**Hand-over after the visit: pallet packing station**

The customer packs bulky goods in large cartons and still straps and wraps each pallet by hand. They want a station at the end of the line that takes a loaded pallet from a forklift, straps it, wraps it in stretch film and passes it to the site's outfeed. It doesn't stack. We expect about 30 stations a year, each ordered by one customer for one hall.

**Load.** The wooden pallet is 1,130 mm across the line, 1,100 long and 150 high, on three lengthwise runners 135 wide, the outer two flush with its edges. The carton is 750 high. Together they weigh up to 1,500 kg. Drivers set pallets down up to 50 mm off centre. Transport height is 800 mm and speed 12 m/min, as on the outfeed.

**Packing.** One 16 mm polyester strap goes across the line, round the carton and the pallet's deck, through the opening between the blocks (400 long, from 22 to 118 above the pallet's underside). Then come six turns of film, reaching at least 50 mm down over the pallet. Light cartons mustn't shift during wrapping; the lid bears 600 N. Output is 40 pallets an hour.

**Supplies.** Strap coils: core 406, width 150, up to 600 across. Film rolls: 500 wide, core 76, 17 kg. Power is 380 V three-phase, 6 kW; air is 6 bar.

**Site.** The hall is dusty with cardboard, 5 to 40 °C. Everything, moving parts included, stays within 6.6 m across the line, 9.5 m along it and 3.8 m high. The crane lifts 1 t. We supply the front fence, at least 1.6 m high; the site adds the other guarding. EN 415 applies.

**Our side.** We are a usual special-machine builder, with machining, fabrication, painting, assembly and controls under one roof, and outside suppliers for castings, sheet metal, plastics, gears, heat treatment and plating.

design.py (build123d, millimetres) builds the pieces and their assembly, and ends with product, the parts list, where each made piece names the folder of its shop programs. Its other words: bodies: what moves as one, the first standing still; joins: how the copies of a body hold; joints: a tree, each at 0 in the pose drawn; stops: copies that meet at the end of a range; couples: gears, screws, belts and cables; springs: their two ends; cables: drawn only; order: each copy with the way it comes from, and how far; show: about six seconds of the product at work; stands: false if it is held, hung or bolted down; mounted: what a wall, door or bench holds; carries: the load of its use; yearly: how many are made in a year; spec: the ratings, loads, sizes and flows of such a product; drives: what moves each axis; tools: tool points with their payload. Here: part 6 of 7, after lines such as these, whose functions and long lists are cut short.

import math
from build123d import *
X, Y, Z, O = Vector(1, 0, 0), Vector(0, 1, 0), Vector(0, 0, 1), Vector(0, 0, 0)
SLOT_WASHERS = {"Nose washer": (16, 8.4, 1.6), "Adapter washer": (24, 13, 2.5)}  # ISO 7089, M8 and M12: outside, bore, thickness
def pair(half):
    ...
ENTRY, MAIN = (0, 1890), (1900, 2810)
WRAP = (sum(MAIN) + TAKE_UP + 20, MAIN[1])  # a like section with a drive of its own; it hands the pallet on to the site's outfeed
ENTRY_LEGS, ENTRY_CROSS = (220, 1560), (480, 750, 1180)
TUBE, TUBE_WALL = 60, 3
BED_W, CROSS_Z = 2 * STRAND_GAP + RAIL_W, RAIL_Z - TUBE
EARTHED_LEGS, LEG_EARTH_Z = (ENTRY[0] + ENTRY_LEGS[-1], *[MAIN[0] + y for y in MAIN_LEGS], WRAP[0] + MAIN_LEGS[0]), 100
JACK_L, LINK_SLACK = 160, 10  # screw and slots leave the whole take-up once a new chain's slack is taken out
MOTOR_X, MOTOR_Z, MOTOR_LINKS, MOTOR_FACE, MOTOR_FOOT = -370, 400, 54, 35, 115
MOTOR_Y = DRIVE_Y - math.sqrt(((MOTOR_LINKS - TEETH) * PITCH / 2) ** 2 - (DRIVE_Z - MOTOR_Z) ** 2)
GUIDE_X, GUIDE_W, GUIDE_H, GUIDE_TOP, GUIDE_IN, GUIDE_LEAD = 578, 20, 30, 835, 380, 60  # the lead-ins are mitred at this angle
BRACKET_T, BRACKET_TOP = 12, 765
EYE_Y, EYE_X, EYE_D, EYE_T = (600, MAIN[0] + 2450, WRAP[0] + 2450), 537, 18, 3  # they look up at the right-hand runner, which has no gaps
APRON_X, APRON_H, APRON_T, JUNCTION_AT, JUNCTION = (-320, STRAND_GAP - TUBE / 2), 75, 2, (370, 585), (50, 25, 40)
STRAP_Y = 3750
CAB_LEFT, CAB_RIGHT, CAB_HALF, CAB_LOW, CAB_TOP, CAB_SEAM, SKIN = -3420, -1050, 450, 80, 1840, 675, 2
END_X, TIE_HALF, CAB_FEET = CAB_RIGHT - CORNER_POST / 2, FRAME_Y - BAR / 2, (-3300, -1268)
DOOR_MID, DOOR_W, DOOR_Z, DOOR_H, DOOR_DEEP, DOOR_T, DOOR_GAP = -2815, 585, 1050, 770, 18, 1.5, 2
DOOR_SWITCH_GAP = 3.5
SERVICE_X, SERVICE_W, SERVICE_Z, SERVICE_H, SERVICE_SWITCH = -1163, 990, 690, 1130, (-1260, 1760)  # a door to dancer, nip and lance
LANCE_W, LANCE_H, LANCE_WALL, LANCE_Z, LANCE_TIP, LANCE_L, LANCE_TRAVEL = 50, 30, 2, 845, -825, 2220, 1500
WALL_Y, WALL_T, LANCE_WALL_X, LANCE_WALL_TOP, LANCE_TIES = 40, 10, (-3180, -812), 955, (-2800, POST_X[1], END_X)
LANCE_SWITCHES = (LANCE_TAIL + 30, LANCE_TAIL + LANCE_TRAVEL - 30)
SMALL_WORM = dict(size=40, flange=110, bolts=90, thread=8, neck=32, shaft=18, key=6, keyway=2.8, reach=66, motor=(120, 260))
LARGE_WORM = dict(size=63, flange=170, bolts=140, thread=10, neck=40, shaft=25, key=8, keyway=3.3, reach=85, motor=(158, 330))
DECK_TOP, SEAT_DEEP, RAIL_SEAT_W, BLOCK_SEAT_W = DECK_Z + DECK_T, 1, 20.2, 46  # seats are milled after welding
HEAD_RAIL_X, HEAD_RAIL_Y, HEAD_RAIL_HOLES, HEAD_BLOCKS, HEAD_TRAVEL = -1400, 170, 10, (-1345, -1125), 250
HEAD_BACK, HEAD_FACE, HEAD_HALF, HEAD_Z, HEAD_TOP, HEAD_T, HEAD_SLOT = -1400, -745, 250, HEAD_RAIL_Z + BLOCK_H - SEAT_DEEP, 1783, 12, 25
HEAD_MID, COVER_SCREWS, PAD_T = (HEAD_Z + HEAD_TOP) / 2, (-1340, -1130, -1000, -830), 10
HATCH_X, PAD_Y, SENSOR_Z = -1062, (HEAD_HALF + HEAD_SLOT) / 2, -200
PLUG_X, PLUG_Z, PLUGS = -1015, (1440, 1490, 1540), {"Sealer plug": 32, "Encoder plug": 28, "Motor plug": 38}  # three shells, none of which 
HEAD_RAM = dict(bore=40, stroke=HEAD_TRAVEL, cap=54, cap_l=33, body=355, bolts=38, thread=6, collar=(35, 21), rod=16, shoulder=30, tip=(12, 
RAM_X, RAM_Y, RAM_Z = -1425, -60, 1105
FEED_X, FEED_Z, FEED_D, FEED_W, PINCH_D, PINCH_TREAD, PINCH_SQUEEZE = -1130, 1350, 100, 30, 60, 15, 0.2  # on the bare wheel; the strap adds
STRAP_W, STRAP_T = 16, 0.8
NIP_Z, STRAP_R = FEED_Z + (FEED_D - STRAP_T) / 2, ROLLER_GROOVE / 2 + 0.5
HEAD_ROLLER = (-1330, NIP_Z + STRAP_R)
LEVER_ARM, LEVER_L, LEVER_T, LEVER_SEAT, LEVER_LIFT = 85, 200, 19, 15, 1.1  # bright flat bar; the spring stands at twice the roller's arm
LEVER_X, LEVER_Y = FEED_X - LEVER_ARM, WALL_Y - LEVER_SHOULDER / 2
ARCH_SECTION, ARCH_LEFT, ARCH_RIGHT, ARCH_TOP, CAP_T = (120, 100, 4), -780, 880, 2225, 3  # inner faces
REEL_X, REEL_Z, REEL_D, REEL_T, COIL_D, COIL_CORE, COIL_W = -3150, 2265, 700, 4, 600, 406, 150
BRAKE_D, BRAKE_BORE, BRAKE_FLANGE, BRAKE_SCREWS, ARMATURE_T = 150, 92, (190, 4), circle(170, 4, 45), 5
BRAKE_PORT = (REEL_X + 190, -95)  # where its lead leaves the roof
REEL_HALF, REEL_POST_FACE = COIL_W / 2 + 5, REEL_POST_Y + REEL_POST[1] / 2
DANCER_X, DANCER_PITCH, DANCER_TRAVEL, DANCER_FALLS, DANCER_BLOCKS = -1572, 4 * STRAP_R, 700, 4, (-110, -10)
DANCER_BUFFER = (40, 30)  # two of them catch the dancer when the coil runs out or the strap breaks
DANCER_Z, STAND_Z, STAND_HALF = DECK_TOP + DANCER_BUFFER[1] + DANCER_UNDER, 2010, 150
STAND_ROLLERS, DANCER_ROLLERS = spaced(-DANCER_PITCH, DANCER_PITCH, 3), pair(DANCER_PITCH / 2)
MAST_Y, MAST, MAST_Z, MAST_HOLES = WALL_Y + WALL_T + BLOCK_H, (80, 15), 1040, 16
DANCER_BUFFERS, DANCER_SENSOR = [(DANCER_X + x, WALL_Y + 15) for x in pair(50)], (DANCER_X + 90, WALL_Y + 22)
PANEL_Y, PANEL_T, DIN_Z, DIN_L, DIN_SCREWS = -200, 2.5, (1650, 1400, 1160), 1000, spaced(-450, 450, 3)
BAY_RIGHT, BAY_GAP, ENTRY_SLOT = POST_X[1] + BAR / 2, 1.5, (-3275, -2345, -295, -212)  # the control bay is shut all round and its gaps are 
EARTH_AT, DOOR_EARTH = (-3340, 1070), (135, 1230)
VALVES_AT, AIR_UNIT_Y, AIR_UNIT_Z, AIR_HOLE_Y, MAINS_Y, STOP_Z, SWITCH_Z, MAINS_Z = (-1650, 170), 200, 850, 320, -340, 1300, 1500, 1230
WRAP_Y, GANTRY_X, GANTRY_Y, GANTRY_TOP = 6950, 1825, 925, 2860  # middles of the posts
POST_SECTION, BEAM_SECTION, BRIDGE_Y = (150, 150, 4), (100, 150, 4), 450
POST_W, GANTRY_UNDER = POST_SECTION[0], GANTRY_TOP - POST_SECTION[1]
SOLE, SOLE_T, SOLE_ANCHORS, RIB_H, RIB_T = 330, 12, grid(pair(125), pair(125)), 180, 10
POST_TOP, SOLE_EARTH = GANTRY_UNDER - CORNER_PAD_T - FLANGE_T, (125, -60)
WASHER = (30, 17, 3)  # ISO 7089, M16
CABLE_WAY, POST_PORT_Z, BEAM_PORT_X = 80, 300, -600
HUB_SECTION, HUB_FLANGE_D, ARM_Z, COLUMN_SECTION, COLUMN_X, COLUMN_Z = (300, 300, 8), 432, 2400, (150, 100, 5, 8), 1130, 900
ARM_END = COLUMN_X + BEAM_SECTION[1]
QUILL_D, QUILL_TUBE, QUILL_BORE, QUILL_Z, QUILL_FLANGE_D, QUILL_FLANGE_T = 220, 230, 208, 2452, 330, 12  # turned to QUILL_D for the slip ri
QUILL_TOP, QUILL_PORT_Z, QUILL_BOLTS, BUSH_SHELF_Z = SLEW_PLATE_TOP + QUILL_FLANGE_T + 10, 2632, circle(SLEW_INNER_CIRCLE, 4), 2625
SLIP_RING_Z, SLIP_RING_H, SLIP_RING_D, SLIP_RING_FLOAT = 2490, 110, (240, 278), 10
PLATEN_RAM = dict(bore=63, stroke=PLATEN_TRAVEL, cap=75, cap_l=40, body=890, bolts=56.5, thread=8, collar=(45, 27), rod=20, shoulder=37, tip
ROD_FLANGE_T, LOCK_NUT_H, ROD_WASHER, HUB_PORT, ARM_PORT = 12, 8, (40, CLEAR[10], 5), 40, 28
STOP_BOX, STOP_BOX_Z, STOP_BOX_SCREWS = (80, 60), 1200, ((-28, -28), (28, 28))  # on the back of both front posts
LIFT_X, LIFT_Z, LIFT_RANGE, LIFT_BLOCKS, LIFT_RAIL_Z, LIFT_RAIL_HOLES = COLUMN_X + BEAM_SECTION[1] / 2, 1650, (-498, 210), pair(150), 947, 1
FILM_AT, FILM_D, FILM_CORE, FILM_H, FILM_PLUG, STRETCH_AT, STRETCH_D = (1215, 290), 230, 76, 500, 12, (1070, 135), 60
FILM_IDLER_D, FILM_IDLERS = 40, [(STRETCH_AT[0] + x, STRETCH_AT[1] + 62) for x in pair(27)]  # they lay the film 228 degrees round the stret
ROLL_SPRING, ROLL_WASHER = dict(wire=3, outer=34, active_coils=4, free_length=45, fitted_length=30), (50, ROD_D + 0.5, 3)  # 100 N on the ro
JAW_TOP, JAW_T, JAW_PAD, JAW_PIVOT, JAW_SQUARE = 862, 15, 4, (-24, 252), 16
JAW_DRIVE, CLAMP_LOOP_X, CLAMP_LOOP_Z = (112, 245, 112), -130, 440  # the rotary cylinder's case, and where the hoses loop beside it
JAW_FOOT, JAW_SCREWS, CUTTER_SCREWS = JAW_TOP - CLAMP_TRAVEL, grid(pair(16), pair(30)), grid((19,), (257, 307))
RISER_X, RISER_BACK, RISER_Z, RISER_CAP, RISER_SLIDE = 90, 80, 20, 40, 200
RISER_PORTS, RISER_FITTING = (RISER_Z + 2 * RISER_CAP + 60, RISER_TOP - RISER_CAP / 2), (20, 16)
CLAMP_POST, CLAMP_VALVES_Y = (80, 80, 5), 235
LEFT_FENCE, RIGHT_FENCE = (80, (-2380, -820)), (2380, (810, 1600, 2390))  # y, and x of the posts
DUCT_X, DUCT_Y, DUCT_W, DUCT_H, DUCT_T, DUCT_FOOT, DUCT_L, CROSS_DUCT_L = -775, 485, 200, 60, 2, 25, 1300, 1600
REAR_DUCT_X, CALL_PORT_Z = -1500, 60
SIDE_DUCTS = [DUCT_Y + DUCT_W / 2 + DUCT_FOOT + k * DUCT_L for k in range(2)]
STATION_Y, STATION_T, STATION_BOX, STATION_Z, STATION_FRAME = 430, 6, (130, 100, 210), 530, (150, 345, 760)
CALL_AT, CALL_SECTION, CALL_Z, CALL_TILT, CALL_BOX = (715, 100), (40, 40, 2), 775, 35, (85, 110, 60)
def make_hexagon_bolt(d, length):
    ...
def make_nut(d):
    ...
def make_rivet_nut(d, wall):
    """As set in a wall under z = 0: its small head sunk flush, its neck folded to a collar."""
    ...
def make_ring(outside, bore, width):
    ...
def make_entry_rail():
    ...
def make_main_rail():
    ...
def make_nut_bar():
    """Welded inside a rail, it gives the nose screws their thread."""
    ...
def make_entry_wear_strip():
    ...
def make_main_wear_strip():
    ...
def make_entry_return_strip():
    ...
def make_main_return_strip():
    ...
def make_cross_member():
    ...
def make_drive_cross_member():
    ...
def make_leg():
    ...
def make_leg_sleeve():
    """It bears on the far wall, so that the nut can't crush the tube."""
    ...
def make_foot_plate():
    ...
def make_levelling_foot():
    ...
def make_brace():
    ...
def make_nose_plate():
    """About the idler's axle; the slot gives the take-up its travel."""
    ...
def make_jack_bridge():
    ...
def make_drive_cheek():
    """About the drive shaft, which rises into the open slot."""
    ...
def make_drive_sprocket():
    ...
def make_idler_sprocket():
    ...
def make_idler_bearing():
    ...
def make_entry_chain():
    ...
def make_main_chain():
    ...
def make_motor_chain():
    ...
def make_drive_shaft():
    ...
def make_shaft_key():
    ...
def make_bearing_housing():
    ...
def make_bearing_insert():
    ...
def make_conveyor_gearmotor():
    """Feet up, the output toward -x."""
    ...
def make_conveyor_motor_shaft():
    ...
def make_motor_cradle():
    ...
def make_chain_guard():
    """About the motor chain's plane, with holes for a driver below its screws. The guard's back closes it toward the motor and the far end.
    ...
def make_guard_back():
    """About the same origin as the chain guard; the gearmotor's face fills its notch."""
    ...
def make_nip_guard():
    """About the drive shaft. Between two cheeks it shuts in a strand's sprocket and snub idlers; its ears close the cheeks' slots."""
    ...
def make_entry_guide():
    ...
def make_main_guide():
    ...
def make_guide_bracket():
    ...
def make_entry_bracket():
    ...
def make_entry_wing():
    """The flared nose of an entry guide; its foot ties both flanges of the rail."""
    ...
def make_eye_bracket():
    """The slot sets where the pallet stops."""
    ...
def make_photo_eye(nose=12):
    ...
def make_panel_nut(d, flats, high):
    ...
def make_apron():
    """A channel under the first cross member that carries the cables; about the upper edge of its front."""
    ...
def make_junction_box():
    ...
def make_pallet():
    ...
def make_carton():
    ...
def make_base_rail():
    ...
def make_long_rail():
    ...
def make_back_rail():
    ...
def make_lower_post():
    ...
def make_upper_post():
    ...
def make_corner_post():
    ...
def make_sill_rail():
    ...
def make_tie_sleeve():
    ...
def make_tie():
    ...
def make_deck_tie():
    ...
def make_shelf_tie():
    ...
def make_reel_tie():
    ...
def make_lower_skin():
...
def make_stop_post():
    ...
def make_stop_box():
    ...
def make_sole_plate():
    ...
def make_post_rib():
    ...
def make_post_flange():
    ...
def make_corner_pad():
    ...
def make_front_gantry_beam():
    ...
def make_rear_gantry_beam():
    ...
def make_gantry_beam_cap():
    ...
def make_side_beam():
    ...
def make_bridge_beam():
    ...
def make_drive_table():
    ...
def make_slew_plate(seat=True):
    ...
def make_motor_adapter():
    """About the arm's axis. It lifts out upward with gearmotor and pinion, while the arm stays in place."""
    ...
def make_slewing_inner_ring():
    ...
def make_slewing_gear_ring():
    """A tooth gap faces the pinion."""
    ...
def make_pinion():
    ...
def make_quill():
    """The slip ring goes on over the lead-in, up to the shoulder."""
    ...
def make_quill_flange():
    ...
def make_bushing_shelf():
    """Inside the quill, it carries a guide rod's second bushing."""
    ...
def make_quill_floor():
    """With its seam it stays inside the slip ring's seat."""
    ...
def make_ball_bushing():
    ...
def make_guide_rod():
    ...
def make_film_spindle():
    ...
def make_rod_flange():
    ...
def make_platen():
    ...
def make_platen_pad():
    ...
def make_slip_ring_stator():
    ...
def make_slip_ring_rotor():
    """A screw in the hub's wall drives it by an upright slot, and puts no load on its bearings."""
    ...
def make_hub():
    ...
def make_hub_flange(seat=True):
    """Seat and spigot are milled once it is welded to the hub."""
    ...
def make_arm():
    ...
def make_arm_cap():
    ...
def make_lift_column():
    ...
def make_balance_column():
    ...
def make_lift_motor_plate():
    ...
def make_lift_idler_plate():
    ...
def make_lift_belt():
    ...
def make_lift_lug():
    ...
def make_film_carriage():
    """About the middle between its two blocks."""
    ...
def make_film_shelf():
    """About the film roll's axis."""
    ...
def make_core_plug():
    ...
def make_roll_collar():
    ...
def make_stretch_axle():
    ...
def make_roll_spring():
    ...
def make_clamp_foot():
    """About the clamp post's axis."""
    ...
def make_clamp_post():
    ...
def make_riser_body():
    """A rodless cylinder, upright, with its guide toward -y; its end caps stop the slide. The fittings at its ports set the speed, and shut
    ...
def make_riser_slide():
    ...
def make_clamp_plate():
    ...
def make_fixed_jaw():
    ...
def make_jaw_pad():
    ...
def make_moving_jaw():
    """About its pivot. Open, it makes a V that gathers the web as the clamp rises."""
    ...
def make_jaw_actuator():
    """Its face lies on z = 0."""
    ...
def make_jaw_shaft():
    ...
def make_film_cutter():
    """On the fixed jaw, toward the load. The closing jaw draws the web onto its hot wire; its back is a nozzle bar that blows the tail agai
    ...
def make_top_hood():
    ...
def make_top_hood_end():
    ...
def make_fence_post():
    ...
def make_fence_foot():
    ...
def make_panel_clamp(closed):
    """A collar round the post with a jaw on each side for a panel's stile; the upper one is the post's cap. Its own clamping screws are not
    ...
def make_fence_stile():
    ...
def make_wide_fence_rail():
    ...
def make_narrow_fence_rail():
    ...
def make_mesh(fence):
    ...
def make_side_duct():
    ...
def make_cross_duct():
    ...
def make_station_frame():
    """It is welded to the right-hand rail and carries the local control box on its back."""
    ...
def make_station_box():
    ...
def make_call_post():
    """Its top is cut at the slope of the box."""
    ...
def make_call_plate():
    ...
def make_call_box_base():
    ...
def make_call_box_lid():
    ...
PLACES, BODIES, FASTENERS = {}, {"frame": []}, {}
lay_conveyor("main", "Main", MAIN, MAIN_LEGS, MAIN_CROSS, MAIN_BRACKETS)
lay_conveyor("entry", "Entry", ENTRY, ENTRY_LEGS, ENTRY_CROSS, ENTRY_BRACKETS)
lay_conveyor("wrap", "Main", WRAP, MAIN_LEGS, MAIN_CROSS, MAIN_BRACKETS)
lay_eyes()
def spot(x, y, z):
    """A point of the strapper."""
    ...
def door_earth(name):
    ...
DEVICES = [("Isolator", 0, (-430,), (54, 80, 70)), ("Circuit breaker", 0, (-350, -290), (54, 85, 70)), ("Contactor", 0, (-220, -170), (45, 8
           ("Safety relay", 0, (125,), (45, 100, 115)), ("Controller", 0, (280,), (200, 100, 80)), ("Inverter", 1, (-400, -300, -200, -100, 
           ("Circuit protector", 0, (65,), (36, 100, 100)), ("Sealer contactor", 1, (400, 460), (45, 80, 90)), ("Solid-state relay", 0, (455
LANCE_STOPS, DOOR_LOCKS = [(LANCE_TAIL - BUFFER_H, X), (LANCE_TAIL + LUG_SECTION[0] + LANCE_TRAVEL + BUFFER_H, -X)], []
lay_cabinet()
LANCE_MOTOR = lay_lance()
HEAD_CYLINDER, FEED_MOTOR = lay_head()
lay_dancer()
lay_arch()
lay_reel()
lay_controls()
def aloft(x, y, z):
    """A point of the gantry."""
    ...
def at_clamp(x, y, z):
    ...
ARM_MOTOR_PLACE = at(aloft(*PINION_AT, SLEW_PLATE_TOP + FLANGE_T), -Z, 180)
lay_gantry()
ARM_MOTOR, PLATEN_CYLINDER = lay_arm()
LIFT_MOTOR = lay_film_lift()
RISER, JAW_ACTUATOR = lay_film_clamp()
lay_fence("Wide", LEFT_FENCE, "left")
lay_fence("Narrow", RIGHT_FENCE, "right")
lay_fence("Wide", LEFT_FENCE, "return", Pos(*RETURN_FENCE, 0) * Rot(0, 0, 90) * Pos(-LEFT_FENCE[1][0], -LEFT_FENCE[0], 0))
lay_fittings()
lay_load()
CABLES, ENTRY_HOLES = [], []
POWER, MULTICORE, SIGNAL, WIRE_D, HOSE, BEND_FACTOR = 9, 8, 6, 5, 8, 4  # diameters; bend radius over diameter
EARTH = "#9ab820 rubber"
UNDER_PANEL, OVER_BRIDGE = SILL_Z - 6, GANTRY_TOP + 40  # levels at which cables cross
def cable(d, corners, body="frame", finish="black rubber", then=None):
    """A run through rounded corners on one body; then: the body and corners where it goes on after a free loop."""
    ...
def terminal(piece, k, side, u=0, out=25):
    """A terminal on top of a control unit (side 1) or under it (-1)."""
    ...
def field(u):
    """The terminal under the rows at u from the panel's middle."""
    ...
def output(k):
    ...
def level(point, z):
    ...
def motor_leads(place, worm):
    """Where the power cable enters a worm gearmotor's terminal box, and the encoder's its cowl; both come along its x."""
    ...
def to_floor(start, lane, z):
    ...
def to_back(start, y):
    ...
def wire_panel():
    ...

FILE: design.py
def wire_earth():
    """From the supply's earth core to the earth terminals, and on to panel, doors, beds and gantry."""
    low, start, row = WIRE_D / 2, spot(CAB_LEFT + 35, MAINS_Y + 10, SWITCH_Z), terminal("Terminal row", 0, 1, -165)
    cable(WIRE_D, [start, (start.X, row.Y, start.Z), (start.X, row.Y, 1280), level(row, 1280), row], finish=EARTH)
    stud = spot(EARTH_AT[0], PANEL_Y - 5, EARTH_AT[1])
    cable(WIRE_D, [field(-445), level(field(-445), stud.Z), stud + X * 45, stud + X * 5], finish=EARTH)
    for name, _, side in DOOR_LOCKS:
        stud, row = door_earth(name) + Y * 16, terminal("Terminal row", side > 0, 1, side * 145)
        onward = [level(row - Y * 70, 1150), level(row - Y * 70, 1240), level(row, 1240), row]
        if name == "service door":
            onward = [spot(stud.X - 100, -330, 1100), spot(stud.X - 100, -330, 900), spot(field(340).X, -330, 900), level(field(340), 940), field(340)]
        cable(WIRE_D, [stud, stud + Y * 45, stud + Vector(0, 45, -80)], name, EARTH, ("frame", onward))
    entry, main, fed, main_end, wrap = (Vector(-BED_W / 2 - 16, y, LEG_EARTH_Z) for y in EARTHED_LEGS)
    cable(WIRE_D, [*to_floor(field(-260), -265, low), spot(fed.X - 120, -265, low), fed - X * 60, fed], finish=EARTH)
    for a, b in ((main, entry), (main_end, wrap)):
        cable(WIRE_D, [a, a - X * 30, b - X * 30, b], finish=EARTH)
    stud, x = aloft(SOLE_EARTH[0] + 5 - GANTRY_X, SOLE_EARTH[1] - GANTRY_Y, SOLE_T + 5), REAR_DUCT_X + 60
    cable(WIRE_D, [*to_floor(field(170), -250, low), spot(x, -250, low), (x, stud.Y - 120, low), (x, stud.Y, stud.Z), stud], finish=EARTH)


def wire_conveyor():
    def through_duct(k, d, start, outlet):
        lane, x = -345 + 11 * k, DUCT_X - 60 + 15 * k
        return [*to_floor(start, lane, d / 2), spot(x, lane, d / 2), (x, outlet, DUCT_H / 2), (DUCT_X + 170, outlet, DUCT_H / 2), (DUCT_X + 260, outlet, d / 2)]

    def along_line(k, d, start, outlet):
        lane, x = -115 + 12 * k, DUCT_X + 60 + 15 * k
        return [*to_floor(start, lane, d / 2), spot(x, lane, d / 2), (x, outlet, d / 2)]

    near, far = (y + DUCT_W / 2 for y in SIDE_DUCTS)
    call, station, low = Vector(*CALL_AT, CALL_PORT_Z), Vector(BED_W / 2 + 120, STATION_Y + STATION_T + STATION_BOX[1] / 2, STATION_Z + 30), SIGNAL / 2
    cable(MULTICORE, [*through_duct(0, MULTICORE, field(-425), near - 30), (call.X, near - 30, MULTICORE / 2), level(call + Y * 130, MULTICORE / 2), call + Y * 60, call, level(call, CALL_Z + CAP_T)])
    cable(MULTICORE, [*through_duct(1, MULTICORE, field(-375), near - 15), (station.X, near - 15, MULTICORE / 2), level(station, MULTICORE / 2), station])
    box = Vector(JUNCTION_AT[0], ENTRY_LEGS[0] - 15 - JUNCTION[1] / 2, JUNCTION_AT[1] - JUNCTION[2] / 2)
    cable(SIGNAL, [*through_duct(2, SIGNAL, field(-355), near), (box.X - 90, near, low), (box.X - 90, 300, low), (box.X + 10, 260, 380), box + Vector(10, 0, -50), box + X * 10])
    eyes = [Vector(EYE_X, y, BRACKET_TOP - 58) for y in EYE_Y]
    cable(SIGNAL, [box - X * 10, box + Vector(-10, 0, -45), (100, box.Y - 5, 540), (30, box.Y - 5, 575), (70, box.Y - 5, 600), (70, box.Y - 30, 520), (70, 330, 505), (EYE_X, 330, 560), level(eyes[0] - Y * 200, 560), level(eyes[0], 600), eyes[0]])
    beyond = WRAP[0] + ENTRY_CROSS[0] - 150
    feeds = [(through_duct, ENTRY, near, field(-300), output(1)), (through_duct, MAIN, far, field(-280), output(2)), (along_line, WRAP, beyond, field(-180), output(6))]
    for k, (way, (y0, _), outlet, encoder, power) in enumerate(feeds):
        cowl, box = Vector(MOTOR_X + MOTOR_FACE + 610, y0 + MOTOR_Y, MOTOR_Z), Vector(MOTOR_X + MOTOR_FACE + 379, y0 + MOTOR_Y - 112, MOTOR_Z)
        cable(SIGNAL, [*way(3 + 2 * (k % 2), SIGNAL, encoder, outlet + 15), (cowl.X + 80, outlet + 15, low), cowl + X * 130, cowl])
        cable(POWER, [*way(4 + 2 * (k % 2), POWER, power, outlet + 30), (cowl.X + 110, outlet + 30, POWER / 2), (cowl.X + 160, box.Y, 150), box + Vector(390, 0, -30), box + Vector(200, 0, 25), box + X * 70, box])
    for k, eye in enumerate(eyes[1:]):
        lane, x = -145 - 15 * k, GUIDE_X - 20 + 15 * k
        cable(SIGNAL, [*to_floor(field(-240 + 20 * k), lane, low), spot(x, lane, low), (x, eye.Y - 200, low), level(eye - Y * 80, low), level(eye, 100), eye])


def wire_strapper():
    power, encoder = motor_leads(PLACES["Lance gearmotor"][0], SMALL_WORM)
    cable(POWER, [*to_back(output(0), power.Y - STRAP_Y), power])
    cable(SIGNAL, [*to_back(field(encoder.X - DOOR_MID), -100), spot(encoder.X, -100, 1110), level(encoder, 1110), encoder])
    for x, start in zip(LANCE_SWITCHES, (field(LANCE_SWITCHES[0] - DOOR_MID), field(380))):
        z = LANCE_Z + LANCE_H / 2
        cable(SIGNAL, [*to_back(start, 160), spot(start.X, 160, z), *([spot(x, 160, z)] if x > start.X + 1 else []), spot(x, WALL_Y + 58, z)])
    valves, ram_back = spot(*VALVES_AT, DECK_TOP), RAM_X - HEAD_RAM["body"] + HEAD_RAM["cap_l"] / 2
    cable(SIGNAL, [*to_back(field(420), VALVES_AT[1]), spot(DOOR_MID + 480, VALVES_AT[1], DECK_TOP + 10), valves + Vector(-60, 0, 10)])
    reed = spot(ram_back + 34, RAM_Y + HEAD_RAM["cap"] / 2 + 2, RAM_Z)
    cable(WIRE_D, [*to_back(field(440), 20), spot(DOOR_MID + 440, 20, RAM_Z), spot(reed.X, 20, RAM_Z), reed])

    unit = spot(CAB_LEFT - 31, AIR_UNIT_Y, AIR_UNIT_Z)
    cable(HOSE, [level(unit + Vector(-300, -120, 0), HOSE / 2), level(unit - Y * 120, HOSE / 2), unit - Y * 120, unit - Y * 27], finish="blue plastic")
    cable(HOSE, [unit + Y * 27, spot(unit.X - 5, AIR_HOLE_Y, unit.Z), spot(valves.X + 28, AIR_HOLE_Y, unit.Z), spot(valves.X + 28, AIR_HOLE_Y, DECK_TOP + 38), valves + Vector(28, 45, 38)], finish="blue plastic")
    start, switch = field(-70), unit + Vector(19, -27, -15)  # the air unit's pressure switch
    cable(SIGNAL, [*to_floor(start, -215, SIGNAL / 2), level(switch - Y * 50, SIGNAL / 2), switch - Y * 50, switch])
    for x, y in ((ram_back, -35), (RAM_X - HEAD_RAM["cap_l"] / 2, -15)):
        start, port = valves + Vector(-28, y, 55), spot(x, RAM_Y, RAM_Z + HEAD_RAM["cap"] / 2 + 14)
        clear = [] if x == ram_back else [level(start - X * 55, 1210), spot(start.X - 55, RAM_Y, 1210)]
        cable(HOSE, [start, level(start, 1210), *clear, level(port, 1210), port], finish="blue plastic")

    # Three plugs on the head: sealer, feed encoder and feed motor
    power, encoder = motor_leads(PLACES["Feed gearmotor"][0], SMALL_WORM)
    inside = [[spot(PLUG_X + 30, -WALL_Y, FEED_Z), spot(PLUG_X + 30, -130, FEED_Z), spot(PLUG_X, -130, PLUG_Z[0])],
              [encoder, level(encoder, 1735), level(encoder + X * 90, 1735), level(encoder + X * 90, 1600), spot(encoder.X + 90, -140, 1600), spot(encoder.X + 90, -140, PLUG_Z[1]), spot(PLUG_X, -140, PLUG_Z[1])],
              [power, level(power, 1640), spot(power.X, -100, 1640), spot(PLUG_X, -100, 1640), spot(PLUG_X, -100, PLUG_Z[2])]]
    for k, (d, z, start) in enumerate(zip((POWER, SIGNAL, POWER), PLUG_Z, (field(70), field(130), output(3)))):
        x, y, lane = END_X - 20 - 12 * k, -CAB_HALF - 40, -330 - 15 * k
        cable(d, [*inside[k], spot(PLUG_X, 45 - HEAD_HALF, z)], "head")
        cable(d, [spot(PLUG_X, -HEAD_HALF - 45, z), spot(PLUG_X, y, z), spot(x, y, z), spot(x, y, PLUG_Z[0] - 80)], "head", then=("frame", [spot(x, lane - 70, 16), spot(x, lane, 16), *to_floor(start, lane, 16)[::-1]]))

    for y in pair(PAD_Y):
        eye = spot(HEAD_FACE - 58, y, HEAD_MID + SENSOR_Z)
        over = [eye - X * 100, level(eye - X * 100, 1690), spot(PLUG_X - 70, y, 1690), spot(PLUG_X - 70, -170, 1690), spot(PLUG_X - 70, -170, PLUG_Z[0] - 40)] if y > 0 else [spot(PLUG_X, y, eye.Z)]
        cable(WIRE_D, [eye, *over, spot(PLUG_X, -170, PLUG_Z[0]), spot(PLUG_X, 45 - HEAD_HALF, PLUG_Z[0])], "head")

    # Reel brake, dancer sensor and the service door's switch
    start, brake = field(-160), spot(REEL_X + BRAKE_D / 2, REEL_POST_FACE + 15, REEL_Z)
    cable(SIGNAL, [*to_back(start, -145), spot(start.X, -145, 1700), spot(BRAKE_PORT[0], BRAKE_PORT[1], 1760), spot(*BRAKE_PORT, REEL_Z), brake])
    start, sensor = field(400), spot(*DANCER_SENSOR, DECK_TOP - 58)
    cable(SIGNAL, [*to_back(start, 120), spot(start.X, 120, 920), spot(sensor.X, 120, 920), level(sensor, 920), sensor])
    start, switch = field(360), spot(SERVICE_SWITCH[0], 58 - CAB_HALF, SERVICE_SWITCH[1])
    cable(SIGNAL, [start, level(start, 920), spot(start.X, -350, 920), spot(BAY_RIGHT + 50, -350, 920), spot(BAY_RIGHT + 50, -350, switch.Z), spot(switch.X, -350, switch.Z), switch])

    # The strap: from the reel through the dancer's four falls, under the head's roller, through nip and chute into the sealing head. It is flat and drawn round
    first, last = (spot(DANCER_X + x, 0, STAND_Z) for x in STAND_ROLLERS[::2])
    through = [("frame", spot(REEL_X, 0, REEL_Z - COIL_D / 2), first + Z * STRAP_R - spot(REEL_X, 0, REEL_Z - COIL_D / 2)), ("frame", first + Z * STRAP_R, X), ("frame", first + X * STRAP_R, -Z)]
    for low, high in zip(DANCER_ROLLERS, STAND_ROLLERS[1:]):
        under, over = spot(DANCER_X + low, 0, DANCER_Z), spot(DANCER_X + high, 0, STAND_Z)
        through += [("dancer", under - X * STRAP_R, -Z), ("dancer", under - Z * STRAP_R, X), ("dancer", under + X * STRAP_R, Z), ("frame", over - X * STRAP_R, Z), ("frame", over + Z * STRAP_R, X), ("frame", over + X * STRAP_R, -Z)]
    roller = spot(HEAD_ROLLER[0], 0, HEAD_ROLLER[1])
    down = (roller - last).normalized().rotate(Axis.Y, math.degrees(math.asin(2 * STRAP_R / (roller - last).length)))
    aside = down.cross(Y) * STRAP_R
    through[-1] = ("frame", last + aside, down)
    through += [("head", roller - aside, down), ("head", roller - (X + Z).normalized() * STRAP_R, X - Z), ("head", roller - Z * STRAP_R, X), ("head", spot(ARCH_LEFT, 0, NIP_Z), X)]
    CABLES.append({"d": STRAP_T, "finish": "#202422 plastic", "through": [[on, tuple(point), tuple(way.normalized())] for on, point, way in through]})


def wire_gantry():
    def up_the_post(k, d):
        """From the rear duct through the front left post and the front beam into the top hood."""
        near, wide, beam = 6 * k - 3, 14 * k, GANTRY_UNDER + POST_W / 2
        x, y = REAR_DUCT_X - wide, near - GANTRY_Y
        return [aloft(x, y, d / 2), aloft(x, y, POST_PORT_Z + near), aloft(near - GANTRY_X, y, POST_PORT_Z + near), aloft(near - GANTRY_X, y, beam + near), aloft(BEAM_PORT_X + near, y, beam + near),
                aloft(BEAM_PORT_X + near, -700, beam + near), aloft(BEAM_PORT_X + wide, -BRIDGE_Y - 100, OVER_BRIDGE), aloft(BEAM_PORT_X + wide, -wide, OVER_BRIDGE)]

    def from_panel(k, d, start):
        lane = -190 + 15 * k
        return [*to_floor(start, lane, d / 2), spot(REAR_DUCT_X - 14 * k, lane, d / 2), *up_the_post(k, d)]

    power, encoder = motor_leads(ARM_MOTOR_PLACE, LARGE_WORM)
    for k, d, start, end, x in ((-3, POWER, output(4), power, -285), (-2, SIGNAL, field(200), encoder, -270)):
        cable(d, [*from_panel(k, d, start), aloft(x, -14 * k, OVER_BRIDGE), aloft(x, 150, end.Z), (x, end.Y, end.Z), end])
    arm = ARM_Z + BEAM_SECTION[1] / 2
    power, encoder = motor_leads(PLACES["Lift gearmotor"][0], SMALL_WORM)
    for k, d, start, end, u in ((-1, POWER, output(5), power, 4), (0, SIGNAL, field(300), encoder, -4.5)):
        y = 65 - 12 * k
        cable(d, [*from_panel(k, d, start), aloft(-200, -14 * k, OVER_BRIDGE), aloft(-120, y, OVER_BRIDGE), aloft(u, y, OVER_BRIDGE), aloft(u, y - 8, QUILL_PORT_Z + 3), aloft(u, QUILL_TUBE / 2 + 16, QUILL_PORT_Z + 3), aloft(u, QUILL_TUBE / 2 + 16, SLIP_RING_Z + SLIP_RING_H - 2)])
        rotor, out = aloft(SLIP_RING_D[1] / 2 - 7, u, SLIP_RING_Z + 20), ARM_END + 60 - 3 * k
        cable(d, [rotor, level(rotor, arm - 3), aloft(out, u, arm), aloft(out + 14 * k, -230, arm), aloft(out + 14 * k, -230, 1780), level(end, 1780), end], "arm")
    cap, ram_top = PLATEN_RAM["cap"] / 2, QUILL_Z + PLATEN_RAM["body"] - PLATEN_RAM["cap_l"] / 2
    reed = aloft(-cap - 2, 0, ram_top - 37)
    cable(WIRE_D, [*from_panel(1, WIRE_D, field(320)), aloft(-130, -14, OVER_BRIDGE), aloft(-130, -60, OVER_BRIDGE + 60), aloft(-130, -60, reed.Z), aloft(-cap - 4, -60, reed.Z), reed - X * 2])
    for k, z in ((2, QUILL_Z + PLATEN_RAM["lock"]), (3, QUILL_Z + PLATEN_RAM["cap_l"] / 2), (4, ram_top)):
        start, y = spot(VALVES_AT[0], VALVES_AT[1] + 20 * k - 45, DECK_TOP + 55), 220 + 20 * k
        down = [start, level(start, 1150), spot(start.X - 14 * k, y, 1150), spot(start.X - 14 * k, y, HOSE / 2), spot(REAR_DUCT_X - 14 * k, y, HOSE / 2)]
        cable(HOSE, [*down, *up_the_post(k, HOSE), aloft(-200, -14 * k, OVER_BRIDGE), aloft(-120, -65 - 10 * k, OVER_BRIDGE), aloft(0, -65 - 10 * k, OVER_BRIDGE), aloft(0, -65 - 10 * k, z), aloft(0, -cap - 14, z)], finish="blue plastic")


def wire_wrapper_floor():
    """The stop buttons on the front posts, and the film clamp's air, valves, reed switches and hot wire."""
    def from_duct(k, d, start, y):
        lane, x = -60 + 12 * k, REAR_DUCT_X + 15 * (k + 1)
        return [*to_floor(start, lane, d / 2), spot(x, lane, d / 2), aloft(x, y, d / 2)]

    boxes = [aloft(x, POST_W / 2 + STOP_BOX[1] / 2 - GANTRY_Y, STOP_BOX_Z - STOP_BOX[0] / 2) for x in pair(GANTRY_X)]
    y = SOLE / 2 + 40 - GANTRY_Y
    rise = lambda box, u: [aloft(box.X + u, y, MULTICORE / 2), level(box + X * u, 260), box + X * u]
    cable(MULTICORE, [*from_duct(0, MULTICORE, field(220), y), *rise(boxes[0], 25)])
    cable(MULTICORE, [*rise(boxes[0], -25)[:0:-1], aloft(boxes[0].X - 25, y + 20, MULTICORE / 2), aloft(boxes[1].X - 125, y + 20, MULTICORE / 2), *rise(boxes[1], -25)[1:]])
    air, valves = "blue plastic", lambda u, v, z: at_clamp(RISER_X + u, CLAMP_VALVES_Y + v, SOLE_T + z)
    behind = lambda u, z: at_clamp(RISER_X + u, CLAMP_VALVES_Y + 140, z)
    y = behind(0, 0).Y - WRAP_Y + 120
    cable(MULTICORE, [*from_duct(1, MULTICORE, field(240), y), aloft(behind(-28, 0).X, y, MULTICORE / 2), behind(-28, SOLE_T + 38), valves(-28, 45, 38)])
    start, x = spot(VALVES_AT[0] - 28, VALVES_AT[1] + 35, DECK_TOP + 55), REAR_DUCT_X + 75
    cable(HOSE, [start, level(start, 1130), spot(start.X, 350, 1130), spot(start.X, 350, HOSE / 2), spot(x, 350, HOSE / 2), aloft(x, y + 30, HOSE / 2), aloft(behind(28, 0).X, y + 30, HOSE / 2), behind(28, SOLE_T + 38), valves(28, 45, 38)], finish=air)
    for k, z in enumerate(RISER_PORTS):
        port, start = at_clamp(RISER_X + 30 + RISER_FITTING[1], RISER_BACK - 20, z), valves(0, 30 * k - 15, 55)
        cable(HOSE, [start, level(start, z), at_clamp(RISER_X + 80, CLAMP_VALVES_Y - 60, z), at_clamp(RISER_X + 80, RISER_BACK - 20, z), port], finish=air)
    reeds = [at_clamp(RISER_X + u, RISER_BACK - 35, RISER_PORTS[0] - 50) for u in (110, 30)]
    cable(SIGNAL, [valves(60, -15, 10), valves(110, -15, 10), *reeds])
    (x, z), cutter = JAW_PIVOT, CUTTER_SCREWS[0][0]
    ports = [(x + u, 50 + u, z - JAW_DRIVE[1] / 2) for u in pair(15)] + [(cutter, v, JAW_FOOT - 100) for v in (-45, -28)] + [(x, 50, z - JAW_DRIVE[1] / 2)]
    for k, (u, v, w) in enumerate(ports):
        loop, tail = CLAMP_LOOP_X - 12 * k, [at_clamp(CLAMP_LOOP_X, v, w - 90), at_clamp(u, v, w - 90), at_clamp(u, v, w)]
        if k < 3:
            start = valves(-28, 25 * k - 25, 55)
            cable(HOSE, [start, level(start, 130 + 12 * k), at_clamp(loop, 150, 130 + 12 * k), at_clamp(loop, 150, CLAMP_LOOP_Z)], finish=air, then=("clamp lift", tail))
        else:
            feed = from_duct(2, SIGNAL, field(260), y - 30) if u == cutter else [valves(-60, -15, 10), valves(-140, -15, 10)]
            cable(SIGNAL, [*feed, level(at_clamp(loop, 150, 0), SIGNAL / 2), at_clamp(loop, 150, CLAMP_LOOP_Z)], then=("clamp lift", tail))


wire_panel()
wire_earth()
wire_conveyor()
wire_strapper()
wire_gantry()
wire_wrapper_floor()


def copies(piece, shape):
    return [Part(shape.wrapped.Moved(place.wrapped)) for place in PLACES[piece]]


if __name__ == "__main__":
    assembly = Compound(children=[
        *copies("Cross member", make_cross_member()),  # Cross member
        *copies("Drive cross member", make_drive_cross_member()),  # Drive cross member
        *copies("Main rail", make_main_rail()),  # Main rail
        *copies("Nut bar", make_nut_bar()),  # Nut bar
        *copies("Leg", make_leg()),  # Leg
        *copies("Foot plate", make_foot_plate()),  # Foot plate
        *copies("Earth stud", make_earth_stud()),  # Earth stud
        *copies("Drive cheek", make_drive_cheek()),  # Drive cheek
        *copies("Motor cradle", make_motor_cradle()),  # Motor cradle
        *copies("Guide bracket", make_guide_bracket()),  # Guide bracket
        *copies("Main guide", make_main_guide()),  # Main guide
        *copies("Eye bracket", make_eye_bracket()),  # Eye bracket
        *copies("Entry bracket", make_entry_bracket()),  # Entry bracket
        *copies("Entry wing", make_entry_wing()),  # Entry wing
        *copies("Apron", make_apron()),  # Apron
        *copies("Junction box", make_junction_box()),  # Junction box
        *copies("Guard back", make_guard_back()),  # Guard back
        *copies("Nip guard", make_nip_guard()),  # Nip guard
        *copies("Rivet nut M6", make_rivet_nut(6, TUBE_WALL)),  # Rivet nut M6
        *copies("Rivet nut M5", make_rivet_nut(5, TUBE_WALL)),  # Rivet nut M5
        *copies("Levelling foot", make_levelling_foot()),  # Levelling foot
        *copies("Main return strip", make_main_return_strip()),  # Main return strip
        *copies("Main wear strip", make_main_wear_strip()),  # Main wear strip
        *copies("Nose plate", make_nose_plate()),  # Nose plate
        *copies("Nose washer", make_ring(*SLOT_WASHERS["Nose washer"])),  # Nose washer
        *copies("Jack bridge", make_jack_bridge()),  # Jack bridge
        *copies("Idler sprocket", make_idler_sprocket()),  # Idler sprocket
        *copies("Idler bearing", make_idler_bearing()),  # Idler bearing
        *copies("Drive shaft", make_drive_shaft()),  # Drive shaft
        *copies("Shaft key", make_shaft_key()),  # Shaft key
        *copies("Drive sprocket", make_drive_sprocket()),  # Drive sprocket
        *copies("Bearing housing", make_bearing_housing()),  # Bearing housing
        *copies("Bearing insert", make_bearing_insert()),  # Bearing insert
        *copies("Conveyor gearmotor", make_conveyor_gearmotor()),  # Conveyor gearmotor
        *copies("Conveyor motor shaft", make_conveyor_motor_shaft()),  # Conveyor motor shaft
        *copies("Motor chain", make_motor_chain()),  # Motor chain
        *copies("Main chain", make_main_chain()),  # Main chain
        *copies("Chain guard", make_chain_guard()),  # Chain guard

        *copies("Brace", make_brace()),  # Brace
        *copies("Leg sleeve", make_leg_sleeve()),  # Leg sleeve
        *copies("Entry rail", make_entry_rail()),  # Entry rail
        *copies("Entry guide", make_entry_guide()),  # Entry guide
        *copies("Station frame", make_station_frame()),  # Station frame
        *copies("Entry return strip", make_entry_return_strip()),  # Entry return strip
        *copies("Entry wear strip", make_entry_wear_strip()),  # Entry wear strip
        *copies("Entry chain", make_entry_chain()),  # Entry chain
        *copies("Eye nut", make_panel_nut(EYE_D, 24, 4)),  # Eye nut
        *copies("Photo-eye", make_photo_eye()),  # Photo-eye
        *copies("Corner post", make_corner_post()),  # Corner post
        *copies("Base rail", make_base_rail()),  # Base rail
        *copies("Lower post", make_lower_post()),  # Lower post
        *copies("Long rail", make_long_rail()),  # Long rail
        *copies("Upper post", make_upper_post()),  # Upper post
        *copies("Sill rail", make_sill_rail()),  # Sill rail
        *copies("Back rail", make_back_rail()),  # Back rail
        *copies("Back sill", make_back_sill()),  # Back sill
        *copies("Tie", make_tie()),  # Tie
        *copies("Lance wall", make_lance_wall()),  # Lance wall
        *copies("Stop lug", make_stop_lug()),  # Stop lug
        *copies("Deck tie", make_deck_tie()),  # Deck tie
        *copies("Mounting panel", make_mounting_panel()),  # Mounting panel
        *copies("Bay floor", make_bay_floor()),  # Bay floor
        *copies("Bay side", make_bay_side()),  # Bay side
        *copies("Bay top", make_bay_top()),  # Bay top
        *copies("Cable entry", make_cable_entry()),  # Cable entry
        *copies("Filter", make_filter()),  # Filter
        *copies("Operator panel", make_operator_panel()),  # Operator panel
        *copies("Reset button", make_panel_switch(29, 21)),  # Reset button
        *copies("Start button", make_panel_switch(29, 21)),  # Start button
        *copies("Service door", make_service_door()),  # Service door
        *copies("Door seal", make_door_seal()),  # Door seal
        *copies("Door switch", make_photo_eye(DOOR_GAP + DOOR_DEEP - DOOR_T - DOOR_SWITCH_GAP)),  # Door switch
        *copies("Service lock housing", make_lock_housing()),  # Service lock housing
        *copies("Service lock insert", make_lock_handle(lever=False)),  # Service lock insert
        *copies("Sealer contactor", make_din_device(*DEVICES[9][3])),  # Sealer contactor
        *copies("Solid-state relay", make_din_device(*DEVICES[10][3])),  # Solid-state relay
        *copies("Reel tie", make_reel_tie()),  # Reel tie
        *copies("Shelf tie", make_shelf_tie()),  # Shelf tie
        *copies("Lower skin", make_lower_skin()),  # Lower skin
        *copies("Front skin", make_front_skin()),  # Front skin
        *copies("Left skin", make_left_skin()),  # Left skin
        *copies("Right skin", make_right_skin()),  # Right skin
        *copies("Roof", make_roof()),  # Roof
        *copies("Roller stand", make_roller_stand()),  # Roller stand
        *copies("Hinge pin", make_hinge_pin()),  # Hinge pin
        *copies("Hinge socket", make_hinge_socket()),  # Hinge socket
        *copies("Door", make_door()),  # Door
        *copies("Hinge socket right", make_hinge_socket_right()),  # Hinge socket right
        *copies("Roller pin", make_roller_pin()),  # Roller pin
        *copies("Small bearing outer ring", make_ring(32, 20.5, 9)),  # Small bearing outer ring
        *copies("Small bearing inner ring", make_ring(20.4, 15, 9)),  # Small bearing inner ring
        *copies("Support roller", make_support_roller()),  # Support roller
        *copies("Small circlip", make_circlip(15)),  # Small circlip
        *copies("Proximity switch", make_photo_eye()),  # Proximity switch
        *copies("Buffer", make_buffer()),  # Buffer
        *copies("Lance", make_lance()),  # Lance
        *copies("Lance lug", make_lance_lug()),  # Lance lug
        *copies("Rivet nut M4", make_rivet_nut(4, LANCE_WALL)),  # Rivet nut M4
        *copies("Lance track", make_lance_track()),  # Lance track
        *copies("Guide roller", make_guide_roller()),  # Guide roller
        *copies("Lance gearmotor", make_worm_gearmotor(SMALL_WORM)),  # Lance gearmotor
        *copies("Lance motor shaft", make_worm_shaft(SMALL_WORM)),  # Lance motor shaft
        *copies("Drive pulley", make_drive_pulley()),  # Drive pulley
        *copies("Idler pulley", make_idler_pulley()),  # Idler pulley
        *copies("Idler pulley core", make_idler_core()),  # Idler pulley core
        *copies("Lance belt", make_lance_belt()),  # Lance belt
        *copies("Belt clamp", make_belt_clamp()),  # Belt clamp
        *copies("Deck", make_deck()),  # Deck
        *copies("Cylinder bracket", make_cylinder_bracket()),  # Cylinder bracket
        *copies("Bend hanger", make_bend_hanger()),  # Bend hanger
        *copies("Head cylinder", make_air_cylinder(HEAD_RAM)),  # Head cylinder
        *copies("Head piston rod", make_piston_rod(HEAD_RAM)),  # Head piston rod
        *copies("Head rail", make_guideway(HEAD_RAIL_HOLES)),  # Head rail
        *copies("Head rail block", make_guideway_block()),  # Head rail block
        *copies("Valve block", make_valve_block()),  # Valve block
        *copies("Tie sleeve", make_tie_sleeve()),  # Tie sleeve
        *copies("Head carriage", make_head_carriage()),  # Head carriage
        *copies("Head wall", make_head_wall()),  # Head wall
        *copies("Rod lug", make_rod_lug()),  # Rod lug
        *copies("Head top", make_head_top()),  # Head top
        *copies("Track spine", make_track_spine()),  # Track spine
        *copies("Head track", make_head_track()),  # Head track
        *copies("Sealing head", make_sealing_head()),  # Sealing head
        *copies("Pinch roller", make_pinch_roller()),  # Pinch roller
        *copies("Pinch roller core", make_idler_core(LEVER_Y - LEVER_T / 2)),  # Pinch roller core
        *copies("Feed gearmotor", make_worm_gearmotor(SMALL_WORM)),  # Feed gearmotor
        *copies("Feed motor shaft", make_worm_shaft(SMALL_WORM)),  # Feed motor shaft
        *copies("Feed wheel", make_feed_wheel()),  # Feed wheel
        *copies("Rod nut", make_nut(12)),  # Rod nut
        *copies("Near head cover", make_near_head_cover()),  # Near head cover
        *copies("Contact pad", make_contact_pad()),  # Contact pad
        *copies("Sealer plug", make_panel_switch(PLUGS["Sealer plug"], 45)),  # Sealer plug
        *copies("Encoder plug", make_panel_switch(PLUGS["Encoder plug"], 45)),  # Encoder plug
        *copies("Motor plug", make_panel_switch(PLUGS["Motor plug"], 45)),  # Motor plug
        *copies("Load sensor", make_photo_eye(6)),  # Load sensor
        *copies("Head hatch", make_head_hatch()),  # Head hatch
        *copies("Pinch lever", make_pinch_lever()),  # Pinch lever
        *copies("Spring lug", make_spring_lug()),  # Spring lug
        *copies("Nip spring", make_nip_spring()),  # Nip spring
        *copies("Shoulder screw", make_shoulder_screw()),  # Shoulder screw
        *copies("Strap chute", make_strap_chute()),  # Strap chute
        *copies("Chute bracket", make_chute_bracket()),  # Chute bracket
        *copies("Switch nut", make_panel_nut(22, 27, 6)),  # Switch nut
        *copies("Far head cover", make_far_head_cover()),  # Far head cover
        *copies("Nose box", make_nose_box()),  # Nose box
        *copies("Pedestal base", make_pedestal_base()),  # Pedestal base
        *copies("Pedestal shell", make_pedestal_shell()),  # Pedestal shell
        *copies("Pedestal top", make_pedestal_top()),  # Pedestal top
        *copies("Arch beam", make_arch_beam()),  # Arch beam
        *copies("Left upright", make_left_upright()),  # Left upright
        *copies("Arch cap", make_arch_cap()),  # Arch cap
        *copies("Arch shelf", make_arch_shelf()),  # Arch shelf
        *copies("Right upright", make_right_upright()),  # Right upright
        *copies("Arch foot", make_arch_foot()),  # Arch foot
        *copies("Lance ramp", make_lance_ramp()),  # Lance ramp
        *copies("Track bend", make_track_bend()),  # Track bend
        *copies("Lance bend", make_lance_bend()),  # Lance bend
        *copies("Left flap", make_left_flap()),  # Left flap
        *copies("Top flap", make_top_flap()),  # Top flap
        *copies("Right flap", make_right_flap()),  # Right flap
        *copies("Head flap", make_head_flap()),  # Head flap
        *copies("Lance flap", make_lance_flap()),  # Lance flap
        *copies("Catcher flap", make_catcher_flap()),  # Catcher flap
        *copies("Left track", make_left_track()),  # Left track
        *copies("Top track", make_top_track()),  # Top track
        *copies("Right track", make_right_track()),  # Right track
        *copies("Catcher track", make_catcher_track()),  # Catcher track
        *copies("Reel post", make_reel_post()),  # Reel post
        *copies("Reel foot", make_reel_foot()),  # Reel foot
        *copies("Reel post cap", make_reel_post_cap()),  # Reel post cap
        *copies("Reel spindle", make_reel_spindle()),  # Reel spindle
        *copies("Brake field", make_brake_field()),  # Brake field
        *copies("Brake armature", make_brake_armature()),  # Brake armature
        *copies("Mast rail", make_mast_rail()),  # Mast rail
        *copies("Dancer mast", make_dancer_mast()),  # Dancer mast
        *copies("Dancer rail", make_guideway(MAST_HOLES)),  # Dancer rail
        *copies("Dancer rail block", make_guideway_block()),  # Dancer rail block
        *copies("Dancer plate", make_dancer_plate()),  # Dancer plate
        *copies("Dancer weight", make_dancer_weight()),  # Dancer weight
        *copies("Dancer buffer", make_buffer(*DANCER_BUFFER)),  # Dancer buffer
        *copies("Dancer sensor", make_photo_eye(6)),  # Dancer sensor
        *copies("Reel hub", make_reel_hub()),  # Reel hub
        *copies("Large bearing outer ring", make_ring(47, 32.1, 12)),  # Large bearing outer ring
        *copies("Large bearing inner ring", make_ring(32, 25, 12)),  # Large bearing inner ring
        *copies("Reel flange", make_reel_flange()),  # Reel flange
        *copies("Core pin", make_core_pin()),  # Core pin
        *copies("Large circlip", make_circlip(25)),  # Large circlip
        *copies("Strap coil", make_ring(COIL_D, COIL_CORE, COIL_W)),  # Strap coil
        *copies("Star knob", make_star_knob()),  # Star knob
        *copies("Strap hood", make_strap_hood()),  # Strap hood
        *copies("Strap hood end", make_strap_hood_end()),  # Strap hood end
        *copies("Lock housing", make_lock_housing()),  # Lock housing
        *copies("Lock handle", make_lock_handle()),  # Lock handle
        *copies("Lock cam", make_lock_cam()),  # Lock cam
        *copies("Control rail", make_din_rail()),  # Control rail
        *copies("Isolator", make_din_device(*DEVICES[0][3])),  # Isolator
        *copies("Circuit breaker", make_din_device(*DEVICES[1][3])),  # Circuit breaker
        *copies("Contactor", make_din_device(*DEVICES[2][3])),  # Contactor
        *copies("Power supply", make_din_device(*DEVICES[3][3])),  # Power supply
        *copies("Safety relay", make_din_device(*DEVICES[4][3])),  # Safety relay
        *copies("Controller", make_din_device(*DEVICES[5][3])),  # Controller
        *copies("Inverter", make_din_device(*DEVICES[6][3])),  # Inverter
        *copies("Terminal row", make_din_device(*DEVICES[7][3])),  # Terminal row
        *copies("Circuit protector", make_din_device(*DEVICES[8][3])),  # Circuit protector
        *copies("Emergency stop", make_panel_switch(40, 34)),  # Emergency stop
        *copies("Main switch", make_panel_switch(56, 34)),  # Main switch
        *copies("Mains gland", make_mains_gland()),  # Mains gland
        *copies("Gland nut", make_panel_nut(25, 30, 6)),  # Gland nut
        *copies("Air unit", make_air_unit()),  # Air unit
        *copies("Small grommet", make_grommet(16, SKIN)),  # Small grommet
        *copies("Cabinet fan", make_cabinet_fan()),  # Cabinet fan
        *copies("Tower pole", make_tower_pole()),  # Tower pole
        *copies("Green lamp", make_tower_lamp()),  # Green lamp
        *copies("Clear lamp", make_tower_lamp()),  # Clear lamp
        *copies("Red lamp", make_tower_lamp()),  # Red lamp
        *copies("Tower nut", make_panel_nut(20, 26, 6)),  # Tower nut
        *copies("Back cover", make_back_cover()),  # Back cover
        *copies("Sole plate", make_sole_plate()),  # Sole plate
        *copies("Cable post", make_cable_post()),  # Cable post
        *copies("Post rib", make_post_rib()),  # Post rib
        *copies("Post flange", make_post_flange()),  # Post flange
        *copies("Gantry post", make_gantry_post()),  # Gantry post
        *copies("Front gantry beam", make_front_gantry_beam()),  # Front gantry beam
        *copies("Rear gantry beam", make_rear_gantry_beam()),  # Rear gantry beam
        *copies("Side beam", make_side_beam()),  # Side beam
        *copies("Bridge beam", make_bridge_beam()),  # Bridge beam
        *copies("Gantry beam cap", make_gantry_beam_cap()),  # Gantry beam cap
        *copies("Corner pad", make_corner_pad()),  # Corner pad
        *copies("Drive table", make_drive_table()),  # Drive table
        *copies("Stop post", make_stop_post()),  # Stop post
        *copies("Stop box", make_stop_box()),  # Stop box
        *copies("Gantry stop", make_panel_switch(40, 34)),  # Gantry stop
        *copies("Slew plate", make_slew_plate()),  # Slew plate
        *copies("Motor adapter", make_motor_adapter()),  # Motor adapter
        *copies("Adapter washer", make_ring(*SLOT_WASHERS["Adapter washer"])),  # Adapter washer
        *copies("Bushing shelf", make_bushing_shelf()),  # Bushing shelf
        *copies("Platen lock nut", make_panel_nut(16, 24, LOCK_NUT_H)),  # Platen lock nut
        *copies("Rod washer", make_ring(*ROD_WASHER)),  # Rod washer
        *copies("Flange washer", make_ring(*WASHER)),  # Flange washer
        *copies("Post grommet", make_grommet(CABLE_WAY, POST_SECTION[2])),  # Post grommet
        *copies("Arm gearmotor", make_worm_gearmotor(LARGE_WORM)),  # Arm gearmotor
        *copies("Arm motor shaft", make_worm_shaft(LARGE_WORM)),  # Arm motor shaft
        *copies("Pinion", make_pinion()),  # Pinion
        *copies("Pinion washer", make_pinion_washer()),  # Pinion washer
        *copies("Slewing inner ring", make_slewing_inner_ring()),  # Slewing inner ring
        *copies("Slewing gear ring", make_slewing_gear_ring()),  # Slewing gear ring
        *copies("Quill", make_quill()),  # Quill
        *copies("Quill flange", make_quill_flange()),  # Quill flange
        *copies("Quill floor", make_quill_floor()),  # Quill floor
        *copies("Platen cylinder", make_air_cylinder(PLATEN_RAM)),  # Platen cylinder
        *copies("Platen piston rod", make_piston_rod(PLATEN_RAM)),  # Platen piston rod
        *copies("Ball bushing", make_ball_bushing()),  # Ball bushing
        *copies("Slip ring stator", make_slip_ring_stator()),  # Slip ring stator
        *copies("Slip ring rotor", make_slip_ring_rotor()),  # Slip ring rotor
        *copies("Hub", make_hub()),  # Hub
        *copies("Hub flange", make_hub_flange()),  # Hub flange
        *copies("Arm", make_arm()),  # Arm
        *copies("Arm cap", make_arm_cap()),  # Arm cap
        *copies("Balance column", make_balance_column()),  # Balance column
        *copies("Lift column", make_lift_column()),  # Lift column
        *copies("Lift motor plate", make_lift_motor_plate()),  # Lift motor plate
        *copies("Lift idler plate", make_lift_idler_plate()),  # Lift idler plate
        *copies("Arm grommet", make_grommet(ARM_PORT, CAP_T)),  # Arm grommet
        *copies("Rod flange", make_rod_flange()),  # Rod flange
        *copies("Guide rod", make_guide_rod()),  # Guide rod
        *copies("Platen", make_platen()),  # Platen
        *copies("Platen pad", make_platen_pad()),  # Platen pad
        *copies("Top hood", make_top_hood()),  # Top hood
        *copies("Top hood end", make_top_hood_end()),  # Top hood end
        *copies("Lift rail", make_guideway(LIFT_RAIL_HOLES)),  # Lift rail
        *copies("Lift rail block", make_guideway_block()),  # Lift rail block
        *copies("Film carriage", make_film_carriage()),  # Film carriage
        *copies("Lift lug", make_lift_lug()),  # Lift lug
        *copies("Film shelf", make_film_shelf()),  # Film shelf
        *copies("Lift gearmotor", make_worm_gearmotor(SMALL_WORM)),  # Lift gearmotor
        *copies("Lift motor shaft", make_worm_shaft(SMALL_WORM)),  # Lift motor shaft
        *copies("Lift belt", make_lift_belt()),  # Lift belt
        *copies("Film spindle", make_film_spindle()),  # Film spindle
        *copies("Stretch axle", make_stretch_axle()),  # Stretch axle
        *copies("Stretch roller", make_ring(STRETCH_D, 20.1, FILM_H + 19.8)),  # Stretch roller
        *copies("Core plug", make_core_plug()),  # Core plug
        *copies("Film roll", make_ring(FILM_D, FILM_CORE, FILM_H)),  # Film roll
        *copies("Roll collar", make_roll_collar()),  # Roll collar
        *copies("Roll washer", make_ring(*ROLL_WASHER)),  # Roll washer
        *copies("Roll spring", make_roll_spring()),  # Roll spring
        *copies("Film idler axle", make_stretch_axle()),  # Film idler axle
        *copies("Film idler", make_ring(FILM_IDLER_D, 20.1, FILM_H + 19.8)),  # Film idler
        *copies("Clamp valves", make_valve_block()),  # Clamp valves
        *copies("Clamp foot", make_clamp_foot()),  # Clamp foot
        *copies("Clamp post", make_clamp_post()),  # Clamp post
        *copies("Riser body", make_riser_body()),  # Riser body
        *copies("Riser slide", make_riser_slide()),  # Riser slide
        *copies("Clamp plate", make_clamp_plate()),  # Clamp plate
        *copies("Fixed jaw", make_fixed_jaw()),  # Fixed jaw
        *copies("Jaw pad", make_jaw_pad()),  # Jaw pad
        *copies("Moving jaw", make_moving_jaw()),  # Moving jaw
        *copies("Jaw actuator", make_jaw_actuator()),  # Jaw actuator
        *copies("Jaw shaft", make_jaw_shaft()),  # Jaw shaft
        *copies("Film cutter", make_film_cutter()),  # Film cutter
        *copies("Fence foot", make_fence_foot()),  # Fence foot
        *copies("Fence post", make_fence_post()),  # Fence post
        *copies("Panel clamp", make_panel_clamp(False)),  # Panel clamp
        *copies("Post cap", make_panel_clamp(True)),  # Post cap
        *copies("Fence stile", make_fence_stile()),  # Fence stile
        *copies("Wide fence rail", make_wide_fence_rail()),  # Wide fence rail
        *copies("Wide mesh", make_mesh(LEFT_FENCE)),  # Wide mesh
        *copies("Narrow fence rail", make_narrow_fence_rail()),  # Narrow fence rail
        *copies("Narrow mesh", make_mesh(RIGHT_FENCE)),  # Narrow mesh
        *copies("Side duct", make_side_duct()),  # Side duct
        *copies("Cross duct", make_cross_duct()),  # Cross duct
        *copies("Push button", make_panel_switch(29, 21)),  # Push button
        *copies("Station stop", make_panel_switch(40, 34)),  # Station stop
        *copies("Station box", make_station_box()),  # Station box
        *copies("Call post foot", make_fence_foot()),  # Call post foot
        *copies("Call post", make_call_post()),  # Call post
        *copies("Call plate", make_call_plate()),  # Call plate
        *copies("Call box base", make_call_box_base()),  # Call box base
        *copies("Call box lid", make_call_box_lid()),  # Call box lid
        *copies("Pallet", make_pallet()),  # Pallet
        *copies("Carton", make_carton()),  # Carton
        *copies("Bolt M6x10, thread lock", make_hexagon_bolt(6, 10)),  # Bolt M6x10, thread lock
        *copies("Bolt M8x20, thread lock", make_hexagon_bolt(8, 20)),  # Bolt M8x20, thread lock
        *copies("Bolt M8x25, thread lock", make_hexagon_bolt(8, 25)),  # Bolt M8x25, thread lock
        *copies("Bolt M10x25, thread lock", make_hexagon_bolt(10, 25)),  # Bolt M10x25, thread lock
        *copies("Bolt M10x30, thread lock", make_hexagon_bolt(10, 30)),  # Bolt M10x30, thread lock
        *copies("Bolt M10x35, thread lock", make_hexagon_bolt(10, 35)),  # Bolt M10x35, thread lock
        *copies("Bolt M10x40, thread lock", make_hexagon_bolt(10, 40)),  # Bolt M10x40, thread lock
        *copies("Bolt M10x80, thread lock", make_hexagon_bolt(10, 80)),  # Bolt M10x80, thread lock
        *copies("Bolt M12x25, thread lock", make_hexagon_bolt(12, 25)),  # Bolt M12x25, thread lock
        *copies("Bolt M12x35, thread lock", make_hexagon_bolt(12, 35)),  # Bolt M12x35, thread lock
        *copies("Bolt M12x55, thread lock", make_hexagon_bolt(12, 55)),  # Bolt M12x55, thread lock
        *copies("Bolt M12x90, thread lock", make_hexagon_bolt(12, 90)),  # Bolt M12x90, thread lock
        *copies("Bolt M12x160", make_hexagon_bolt(12, JACK_L)),  # Bolt M12x160
        *copies("Bolt M12x100, thread lock", make_hexagon_bolt(12, 100)),  # Bolt M12x100, thread lock
